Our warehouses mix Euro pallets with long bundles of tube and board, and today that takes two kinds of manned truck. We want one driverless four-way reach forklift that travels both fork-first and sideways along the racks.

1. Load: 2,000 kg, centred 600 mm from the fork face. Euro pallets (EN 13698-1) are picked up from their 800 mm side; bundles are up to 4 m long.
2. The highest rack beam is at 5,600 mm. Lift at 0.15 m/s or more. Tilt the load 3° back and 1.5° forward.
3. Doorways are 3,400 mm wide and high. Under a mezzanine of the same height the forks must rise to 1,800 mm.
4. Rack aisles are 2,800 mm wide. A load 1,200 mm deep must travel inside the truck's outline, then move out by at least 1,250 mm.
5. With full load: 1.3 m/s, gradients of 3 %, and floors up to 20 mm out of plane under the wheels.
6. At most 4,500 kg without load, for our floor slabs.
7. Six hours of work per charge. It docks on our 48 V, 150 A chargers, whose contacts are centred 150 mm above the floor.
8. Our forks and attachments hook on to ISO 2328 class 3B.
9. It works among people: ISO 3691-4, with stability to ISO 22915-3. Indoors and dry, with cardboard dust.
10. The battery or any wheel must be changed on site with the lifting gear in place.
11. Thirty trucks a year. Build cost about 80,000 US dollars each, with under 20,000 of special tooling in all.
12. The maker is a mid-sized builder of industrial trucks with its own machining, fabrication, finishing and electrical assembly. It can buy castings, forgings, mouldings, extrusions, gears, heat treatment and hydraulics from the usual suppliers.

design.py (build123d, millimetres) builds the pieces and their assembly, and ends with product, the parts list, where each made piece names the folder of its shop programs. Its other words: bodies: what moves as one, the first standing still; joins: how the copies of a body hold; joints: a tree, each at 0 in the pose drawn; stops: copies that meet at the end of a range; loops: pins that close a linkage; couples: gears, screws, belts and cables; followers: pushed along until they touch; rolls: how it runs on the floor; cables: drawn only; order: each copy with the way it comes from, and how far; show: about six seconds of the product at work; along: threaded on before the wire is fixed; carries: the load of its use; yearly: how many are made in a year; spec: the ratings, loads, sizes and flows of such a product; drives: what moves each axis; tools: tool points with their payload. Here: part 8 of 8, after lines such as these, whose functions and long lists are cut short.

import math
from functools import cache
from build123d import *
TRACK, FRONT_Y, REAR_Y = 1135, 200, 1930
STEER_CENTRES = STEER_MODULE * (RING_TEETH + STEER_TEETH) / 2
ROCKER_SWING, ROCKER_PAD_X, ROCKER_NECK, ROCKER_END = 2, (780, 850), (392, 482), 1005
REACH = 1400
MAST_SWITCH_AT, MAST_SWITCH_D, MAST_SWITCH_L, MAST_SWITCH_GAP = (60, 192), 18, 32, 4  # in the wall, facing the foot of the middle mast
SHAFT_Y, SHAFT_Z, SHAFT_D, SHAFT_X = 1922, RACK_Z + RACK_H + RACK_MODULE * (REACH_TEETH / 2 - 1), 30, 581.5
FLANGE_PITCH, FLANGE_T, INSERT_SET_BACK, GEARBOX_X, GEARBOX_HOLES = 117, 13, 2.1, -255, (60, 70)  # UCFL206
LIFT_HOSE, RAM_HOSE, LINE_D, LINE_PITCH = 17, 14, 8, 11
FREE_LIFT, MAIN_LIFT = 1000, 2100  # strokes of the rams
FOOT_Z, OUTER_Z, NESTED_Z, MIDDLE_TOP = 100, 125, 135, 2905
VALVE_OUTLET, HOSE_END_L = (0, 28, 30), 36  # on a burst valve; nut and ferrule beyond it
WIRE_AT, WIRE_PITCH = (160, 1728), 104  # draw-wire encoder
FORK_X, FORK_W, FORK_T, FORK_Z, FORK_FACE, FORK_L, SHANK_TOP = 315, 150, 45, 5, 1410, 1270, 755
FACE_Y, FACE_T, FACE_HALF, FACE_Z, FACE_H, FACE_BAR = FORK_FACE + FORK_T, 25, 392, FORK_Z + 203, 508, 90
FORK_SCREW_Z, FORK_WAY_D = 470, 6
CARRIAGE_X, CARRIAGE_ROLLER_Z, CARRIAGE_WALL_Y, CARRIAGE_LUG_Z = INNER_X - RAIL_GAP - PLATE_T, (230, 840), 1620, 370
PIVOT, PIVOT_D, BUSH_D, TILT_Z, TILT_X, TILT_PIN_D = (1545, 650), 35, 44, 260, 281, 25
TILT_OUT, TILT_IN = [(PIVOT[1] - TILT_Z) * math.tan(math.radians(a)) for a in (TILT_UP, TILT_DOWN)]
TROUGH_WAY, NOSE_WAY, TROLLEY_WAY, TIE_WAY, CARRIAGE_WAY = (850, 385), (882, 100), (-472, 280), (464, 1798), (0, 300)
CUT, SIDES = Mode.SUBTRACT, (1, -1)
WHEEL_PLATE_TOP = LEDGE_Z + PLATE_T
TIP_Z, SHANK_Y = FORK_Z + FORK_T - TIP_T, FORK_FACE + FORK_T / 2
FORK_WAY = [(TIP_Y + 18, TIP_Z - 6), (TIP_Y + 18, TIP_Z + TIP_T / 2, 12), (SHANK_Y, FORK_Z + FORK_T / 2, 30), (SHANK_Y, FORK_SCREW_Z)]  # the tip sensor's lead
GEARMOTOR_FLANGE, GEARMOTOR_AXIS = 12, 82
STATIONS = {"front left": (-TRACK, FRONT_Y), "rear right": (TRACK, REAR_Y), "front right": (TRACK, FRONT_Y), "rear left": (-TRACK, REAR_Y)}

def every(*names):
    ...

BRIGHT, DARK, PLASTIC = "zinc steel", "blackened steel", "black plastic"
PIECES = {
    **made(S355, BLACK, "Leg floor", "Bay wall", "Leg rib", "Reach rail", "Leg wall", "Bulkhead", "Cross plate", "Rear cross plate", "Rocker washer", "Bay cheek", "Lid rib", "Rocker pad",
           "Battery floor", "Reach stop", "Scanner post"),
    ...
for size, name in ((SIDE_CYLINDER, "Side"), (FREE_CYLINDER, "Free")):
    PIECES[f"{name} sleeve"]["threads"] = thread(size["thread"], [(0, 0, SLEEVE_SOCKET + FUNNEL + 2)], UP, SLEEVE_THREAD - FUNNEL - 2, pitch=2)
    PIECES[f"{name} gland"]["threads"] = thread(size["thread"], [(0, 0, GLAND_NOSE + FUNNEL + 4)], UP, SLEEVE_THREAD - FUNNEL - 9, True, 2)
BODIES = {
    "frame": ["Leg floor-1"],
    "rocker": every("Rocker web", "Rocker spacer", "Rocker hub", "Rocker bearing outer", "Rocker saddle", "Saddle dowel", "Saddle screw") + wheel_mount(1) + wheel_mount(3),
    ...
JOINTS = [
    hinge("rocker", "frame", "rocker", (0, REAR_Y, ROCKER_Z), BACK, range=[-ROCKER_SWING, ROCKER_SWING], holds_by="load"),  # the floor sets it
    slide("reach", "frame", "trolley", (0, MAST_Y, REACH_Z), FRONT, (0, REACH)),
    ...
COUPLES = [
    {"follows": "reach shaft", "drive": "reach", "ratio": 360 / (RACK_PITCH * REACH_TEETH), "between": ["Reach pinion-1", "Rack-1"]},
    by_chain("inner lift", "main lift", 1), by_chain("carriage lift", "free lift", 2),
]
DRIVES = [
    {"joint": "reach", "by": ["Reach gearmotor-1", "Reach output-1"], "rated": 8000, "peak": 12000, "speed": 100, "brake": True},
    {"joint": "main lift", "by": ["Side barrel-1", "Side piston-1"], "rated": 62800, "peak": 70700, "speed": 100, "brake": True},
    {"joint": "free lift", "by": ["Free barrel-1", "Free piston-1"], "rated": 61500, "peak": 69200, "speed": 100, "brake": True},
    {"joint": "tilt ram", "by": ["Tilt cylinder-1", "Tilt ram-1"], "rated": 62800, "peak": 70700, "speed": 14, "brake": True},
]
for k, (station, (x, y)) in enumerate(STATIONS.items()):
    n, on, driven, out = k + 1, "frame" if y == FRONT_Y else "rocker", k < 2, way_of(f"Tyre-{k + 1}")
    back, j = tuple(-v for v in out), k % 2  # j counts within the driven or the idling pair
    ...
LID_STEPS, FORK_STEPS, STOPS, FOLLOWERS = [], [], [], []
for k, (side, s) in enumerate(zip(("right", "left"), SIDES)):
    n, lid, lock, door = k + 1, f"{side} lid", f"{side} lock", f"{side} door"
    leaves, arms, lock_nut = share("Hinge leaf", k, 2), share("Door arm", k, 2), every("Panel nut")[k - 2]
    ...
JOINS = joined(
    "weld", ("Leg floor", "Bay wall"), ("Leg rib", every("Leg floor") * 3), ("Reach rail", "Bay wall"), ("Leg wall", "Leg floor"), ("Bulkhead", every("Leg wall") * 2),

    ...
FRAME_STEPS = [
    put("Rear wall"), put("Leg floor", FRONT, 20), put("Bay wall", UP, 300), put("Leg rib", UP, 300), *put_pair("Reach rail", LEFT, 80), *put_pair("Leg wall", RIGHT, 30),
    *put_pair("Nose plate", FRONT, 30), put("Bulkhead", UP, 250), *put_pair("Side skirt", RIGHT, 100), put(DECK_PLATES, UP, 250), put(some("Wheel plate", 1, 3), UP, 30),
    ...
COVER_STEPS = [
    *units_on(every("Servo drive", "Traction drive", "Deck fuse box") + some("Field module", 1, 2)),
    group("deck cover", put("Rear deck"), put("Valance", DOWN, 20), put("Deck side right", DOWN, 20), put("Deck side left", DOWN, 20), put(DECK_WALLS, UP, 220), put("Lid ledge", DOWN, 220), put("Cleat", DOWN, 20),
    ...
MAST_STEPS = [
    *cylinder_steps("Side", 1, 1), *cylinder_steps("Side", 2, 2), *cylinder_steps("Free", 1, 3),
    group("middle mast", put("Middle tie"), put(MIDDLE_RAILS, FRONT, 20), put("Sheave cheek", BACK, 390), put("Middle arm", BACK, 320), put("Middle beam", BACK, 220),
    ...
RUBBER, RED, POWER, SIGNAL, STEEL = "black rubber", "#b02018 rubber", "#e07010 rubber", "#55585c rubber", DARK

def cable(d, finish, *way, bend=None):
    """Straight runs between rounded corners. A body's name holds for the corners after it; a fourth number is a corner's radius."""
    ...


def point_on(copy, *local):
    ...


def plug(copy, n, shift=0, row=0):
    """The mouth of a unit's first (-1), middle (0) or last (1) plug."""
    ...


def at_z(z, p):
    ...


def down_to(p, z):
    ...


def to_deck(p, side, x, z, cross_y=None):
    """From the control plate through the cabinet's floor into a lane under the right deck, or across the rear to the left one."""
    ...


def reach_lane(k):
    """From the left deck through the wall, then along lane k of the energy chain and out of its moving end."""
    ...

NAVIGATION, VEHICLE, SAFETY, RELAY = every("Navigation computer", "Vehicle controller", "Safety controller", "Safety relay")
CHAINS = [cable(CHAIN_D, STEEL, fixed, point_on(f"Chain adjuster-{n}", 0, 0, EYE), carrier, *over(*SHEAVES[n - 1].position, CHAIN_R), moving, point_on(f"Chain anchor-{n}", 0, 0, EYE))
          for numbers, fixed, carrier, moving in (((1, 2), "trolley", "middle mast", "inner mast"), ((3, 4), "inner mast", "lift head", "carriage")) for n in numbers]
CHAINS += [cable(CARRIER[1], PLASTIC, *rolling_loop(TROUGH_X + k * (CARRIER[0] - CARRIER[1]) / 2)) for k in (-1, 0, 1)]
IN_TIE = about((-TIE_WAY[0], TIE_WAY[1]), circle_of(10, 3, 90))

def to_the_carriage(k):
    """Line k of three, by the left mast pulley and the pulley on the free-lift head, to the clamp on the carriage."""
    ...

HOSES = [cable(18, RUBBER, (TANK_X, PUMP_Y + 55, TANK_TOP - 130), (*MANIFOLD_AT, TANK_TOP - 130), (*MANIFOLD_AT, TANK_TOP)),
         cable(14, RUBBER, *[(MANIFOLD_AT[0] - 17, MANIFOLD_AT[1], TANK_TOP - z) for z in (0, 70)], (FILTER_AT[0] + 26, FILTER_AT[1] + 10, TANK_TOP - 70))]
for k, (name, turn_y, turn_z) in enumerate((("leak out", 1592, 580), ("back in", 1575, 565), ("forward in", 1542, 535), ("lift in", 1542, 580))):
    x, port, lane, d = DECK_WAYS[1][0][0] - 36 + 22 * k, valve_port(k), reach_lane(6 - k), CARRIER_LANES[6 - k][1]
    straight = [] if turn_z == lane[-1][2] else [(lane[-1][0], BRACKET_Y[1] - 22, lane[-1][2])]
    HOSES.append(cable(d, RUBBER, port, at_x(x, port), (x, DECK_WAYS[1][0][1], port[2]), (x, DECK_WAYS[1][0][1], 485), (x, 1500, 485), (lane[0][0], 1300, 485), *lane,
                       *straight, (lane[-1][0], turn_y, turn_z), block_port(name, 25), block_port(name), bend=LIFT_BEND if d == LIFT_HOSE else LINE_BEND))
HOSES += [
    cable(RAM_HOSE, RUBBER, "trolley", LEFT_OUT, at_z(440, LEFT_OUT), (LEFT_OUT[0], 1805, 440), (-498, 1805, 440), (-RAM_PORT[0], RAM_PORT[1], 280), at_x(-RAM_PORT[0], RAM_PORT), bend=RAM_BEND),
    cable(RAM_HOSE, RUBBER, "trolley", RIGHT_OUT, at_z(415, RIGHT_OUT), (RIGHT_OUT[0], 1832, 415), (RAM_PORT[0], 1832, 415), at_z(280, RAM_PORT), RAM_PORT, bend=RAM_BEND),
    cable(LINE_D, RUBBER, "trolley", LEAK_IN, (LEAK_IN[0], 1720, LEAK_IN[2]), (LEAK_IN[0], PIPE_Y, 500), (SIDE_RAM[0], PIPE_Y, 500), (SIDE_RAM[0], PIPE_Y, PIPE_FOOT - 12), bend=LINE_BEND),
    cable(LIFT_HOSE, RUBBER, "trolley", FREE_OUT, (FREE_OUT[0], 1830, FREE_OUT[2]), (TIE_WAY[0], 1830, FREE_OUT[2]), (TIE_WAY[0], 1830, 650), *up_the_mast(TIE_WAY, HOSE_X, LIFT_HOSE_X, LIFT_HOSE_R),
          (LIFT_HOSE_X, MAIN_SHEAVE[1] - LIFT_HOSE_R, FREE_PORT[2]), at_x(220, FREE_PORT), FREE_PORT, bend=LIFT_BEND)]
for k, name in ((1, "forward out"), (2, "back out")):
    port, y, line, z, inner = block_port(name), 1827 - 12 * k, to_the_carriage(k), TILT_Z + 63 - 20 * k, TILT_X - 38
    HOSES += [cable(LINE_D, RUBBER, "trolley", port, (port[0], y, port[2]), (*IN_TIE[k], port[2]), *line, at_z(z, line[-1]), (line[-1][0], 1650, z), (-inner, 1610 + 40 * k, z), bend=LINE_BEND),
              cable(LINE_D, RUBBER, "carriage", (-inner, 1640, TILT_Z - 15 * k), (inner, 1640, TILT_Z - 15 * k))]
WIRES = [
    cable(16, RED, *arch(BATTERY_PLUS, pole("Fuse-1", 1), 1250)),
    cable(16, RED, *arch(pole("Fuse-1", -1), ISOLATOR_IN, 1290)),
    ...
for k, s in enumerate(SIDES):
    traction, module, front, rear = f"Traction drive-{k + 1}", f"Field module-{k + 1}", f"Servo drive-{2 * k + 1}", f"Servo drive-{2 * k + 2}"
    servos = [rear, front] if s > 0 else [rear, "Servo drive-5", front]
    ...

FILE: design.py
for k, (station, (x, y)) in enumerate(STATIONS.items()):
    s, o, on = math.copysign(1, x), 1 if y == FRONT_Y else -1, "frame" if y == FRONT_Y else "rocker"  # o points to the deck's middle
    servo = f"Servo drive-{1 + (s < 0) * 2 + (o < 0)}"
    start, end = (s * (TRACK - 170), y + o * (STEER_CENTRES + 55), WHEEL_PLATE_TOP + GEARMOTOR_AXIS), plug(servo, -o, -6 * o)
    WIRES.append(cable(11, POWER, on, start, (start[0], start[1] + o * 45, start[2]), "frame", (start[0], end[1], start[2] + 25), *down_to(end, start[2] + 25)) if s > 0 else
                 cable(11, POWER, on, start, (start[0], start[1] + o * 45, start[2]), "frame", (end[0], end[1] - o * 70, start[2]), *down_to(end, start[2])))
    start, end = point_on(f"Home switch-{k + 1}", 0, 0, 22), plug(servo, -o, 9 * o)
    WIRES.append(cable(4, RUBBER, on, start, at_z(415, start), (s * 1222, start[1], 415), (s * 1222, y + o * 200, 415), "frame", (s * 1222, end[1], 415), *down_to(end, 415)))
    if k < 2:
        end = plug(f"Traction drive-{1 + (s < 0)}", -1)
        WIRES.append(cable(16, POWER, f"{station} yoke", (x, y + o * 103, 248), (x, y + o * 76, 305), (x, y, 385), on, (x, y, 490), (s * 1370, y, 490),
                           "frame", (s * 1370, y + o * 420, 490), *down_to(end, 490)))
motor_lane, switch_lane, bus_lane, module, (way_at, way_z) = reach_lane(0), reach_lane(1), reach_lane(2), "Field module-3", TROLLEY_WAY
switch_plug = point_on("Mast switch-1", 0, 0, MAST_SWITCH_L)
bus_start, mast_line, fork_plug = plug("Field module-2", 1, 9), to_the_carriage(0), plug("Field module-4", 0, -6)
WIRES += [
    cable(12, RUBBER, plug("Servo drive-5", -1), at_z(435, plug("Servo drive-5", -1)), (motor_lane[0][0], 1090, 435), *motor_lane, *[(motor_lane[-1][0], 1560, z) for z in (motor_lane[-1][2], 475)],
          (-690, 1560, 475), (-690, 1785, 475), (way_at, 1785, 475), (way_at, 1785, way_z), (way_at, SHAFT_Y + 100, way_z), *down_to((GEARBOX_X + 215, SHAFT_Y + 100, SHAFT_Z + 90), 305)),
    cable(8, SIGNAL, bus_start, at_z(425, bus_start), (-960, 740, 425), (-960, bus_lane[1][1], 425), *bus_lane[2:], *[(bus_lane[-1][0], 1575, z) for z in (bus_lane[-1][2], 490)],
          (-705, 1575, 490), (-705, 1795, 490), (way_at + 14, 1795, 490), (way_at + 14, 1795, way_z + 8), (way_at + 14, 1915, way_z + 8), (plug(module, 1)[0], 1915, plug(module, 1)[2]), plug(module, 1)),
    cable(5, SIGNAL, "trolley", plug(module, 0), (plug(module, 0)[0], 1905, plug(module, 0)[2]), (-way_at - 10, 1905, 270), (-way_at - 10, 1800, 270), (-way_at - 10, 1800, OUTER_Z + 3),
          (300, 1800, OUTER_Z + 3), (300, WIRE_AT[1], OUTER_Z + 3), (250, WIRE_AT[1], OUTER_Z + 25), (WIRE_AT[0] + 40, WIRE_AT[1], OUTER_Z + 25)),
    cable(5, SIGNAL, *to_deck(plug(SAFETY, -1, 0, 1), -1, 1360, 462, 2042), (-1360, 1350, 462), (-1360, 1270, 498), (switch_lane[0][0], 1270, 498), *switch_lane,
          *[(switch_lane[-1][0], 1590, z) for z in (switch_lane[-1][2], 505)], (-720, 1590, 505), (-720, 1775, 505), (way_at + 10, 1775, 505), (way_at + 10, 1775, way_z - 14),
          (way_at + 10, 1895, way_z - 14), (switch_plug[0], 1895, way_z - 14), (switch_plug[0], 1895, switch_plug[2]), switch_plug),
    cable(1.5, BRIGHT, "trolley", (*WIRE_AT, OUTER_Z + 78), "carriage", (*WIRE_AT, CARRIAGE_LUG_Z)),
    # One bus cable climbs the mast to the module on the fork frame, into which the three sensors plug.
    cable(LINE_D, SIGNAL, "trolley", plug(module, -1), (plug(module, -1)[0], 1935, plug(module, -1)[2]), (way_at - 8, 1935, way_z + 14), (way_at - 8, IN_TIE[0][1], way_z + 14), *mast_line,
          at_z(340, mast_line[-1]), "forks", (fork_plug[0], 1560, fork_plug[2]), fork_plug),
    cable(4, RUBBER, "forks", plug("Field module-4", 0, 6), (-6, 1535, fork_plug[2]), (-6, 1535, 330), *down_to(point_on("Tilt sensor-1", 6, -15, 10), 400)),
]
for s, side in zip(SIDES, ("right", "left")):
    start = plug("Field module-4", -s)
    WIRES.append(cable(4, RUBBER, "forks", start, (start[0], 1535, start[2]), (start[0], 1535, 400), (s * 60, FACE_Y, FORK_SCREW_Z),
                       f"{side} fork", (s * (FORK_X - FORK_W / 2 - 20), SHANK_Y, FORK_SCREW_Z), *[(s * FORK_X, *corner) for corner in FORK_WAY[::-1]]))
CABLES = CHAINS + HOSES + WIRES


def steer(angle):
    return {f"{station} steering": angle for station in STATIONS}


product = {
    "name": "Four-way reach forklift AGV",
    "yearly": 30,
    "pieces": PIECES,
    "bodies": BODIES,
    "joins": JOINS,
    "joints": JOINTS,
    "couples": COUPLES,
    "followers": FOLLOWERS,
    "loops": [{"between": ["tilt shoes", "tilt rams"], "at": [TILT_X, PIVOT[0], TILT_Z], "axis": [1, 0, 0]}],
    "stops": [
        {"joint": "rocker", "at": ROCKER_SWING, "between": ["Rocker web-1", "Rocker pad-1"]}, {"joint": "rocker", "at": -ROCKER_SWING, "between": ["Rocker web-1", "Rocker pad-2"]},
        {"joint": "reach", "at": 0, "between": ["Trolley side right-1", "Buffer-1"]}, {"joint": "reach", "at": REACH, "between": ["Stop lug-1", "Reach stop-1"]},
        {"joint": "inner lift", "at": 0, "between": ["Inner beam-1", "Middle beam-1"]},
        {"joint": "main lift", "at": 0, "between": ["Side piston-1", "Side base-1"]}, {"joint": "main lift", "at": MAIN_LIFT, "between": ["Stop tube-1", "Side gland-1"]},
        {"joint": "free lift", "at": 0, "between": ["Free piston-1", "Free base-1"]}, {"joint": "free lift", "at": FREE_LIFT, "between": ["Free piston-1", "Free gland-1"]},
        {"joint": "tilt ram", "at": -TILT_IN, "between": ["Tilt ram-1", "Tilt cylinder-1"]}, {"joint": "tilt ram", "at": TILT_OUT, "between": ["Tilt ram-1", "Tilt cylinder-1"]},
        *STOPS],
    "drives": DRIVES,
    "tools": [{"on": "Fork face-1", "at": [0, FORK_FACE - 600, FORK_Z + FORK_T], "payload_kg": 2000}],
    "rolls": {"along": [1, 0, 0], "wheels": [[f"{station} wheel", f"Tyre-{k + 1}"] for k, station in enumerate(STATIONS)]},
    "cables": CABLES,
    "order": FRAME_STEPS + COVER_STEPS + MAST_STEPS,
    "show": [
        {"move": {"roll": 900, "free lift": 150}, "seconds": 1},
        {"move": {**steer(90), "free lift": FREE_LIFT}, "seconds": 1},
        {"move": {"main lift": 1200}, "seconds": 1},
        {"move": {"reach": REACH}, "seconds": 1},
        {"move": {"main lift": 1280, "tilt ram": 24}, "seconds": 0.5},
        {"move": {"reach": 0}, "seconds": 0.8},
        {"move": {"main lift": 0, **steer(0)}, "seconds": 0.8},
        {"move": {"free lift": 300, "roll": 0}, "seconds": 0.9}],
    "carries": [{"on": every("Fork"), "newtons": 19620}],
    "spec": {
        "grams": 3600000,
        "volts": 48, "watts": 7500, "run_hours": 6,
        "flows": [{"of": "oil", "bar": 180, "bore": 8, "in": list(point_on(valve, 0, VALVE_OUTLET[1] - 2, VALVE_OUTLET[2])), "out": list(point_on(piston, 0, 0, 4))}
                  for valve, piston in zip(every("Burst valve"), every("Side piston", "Free piston"))]},
}
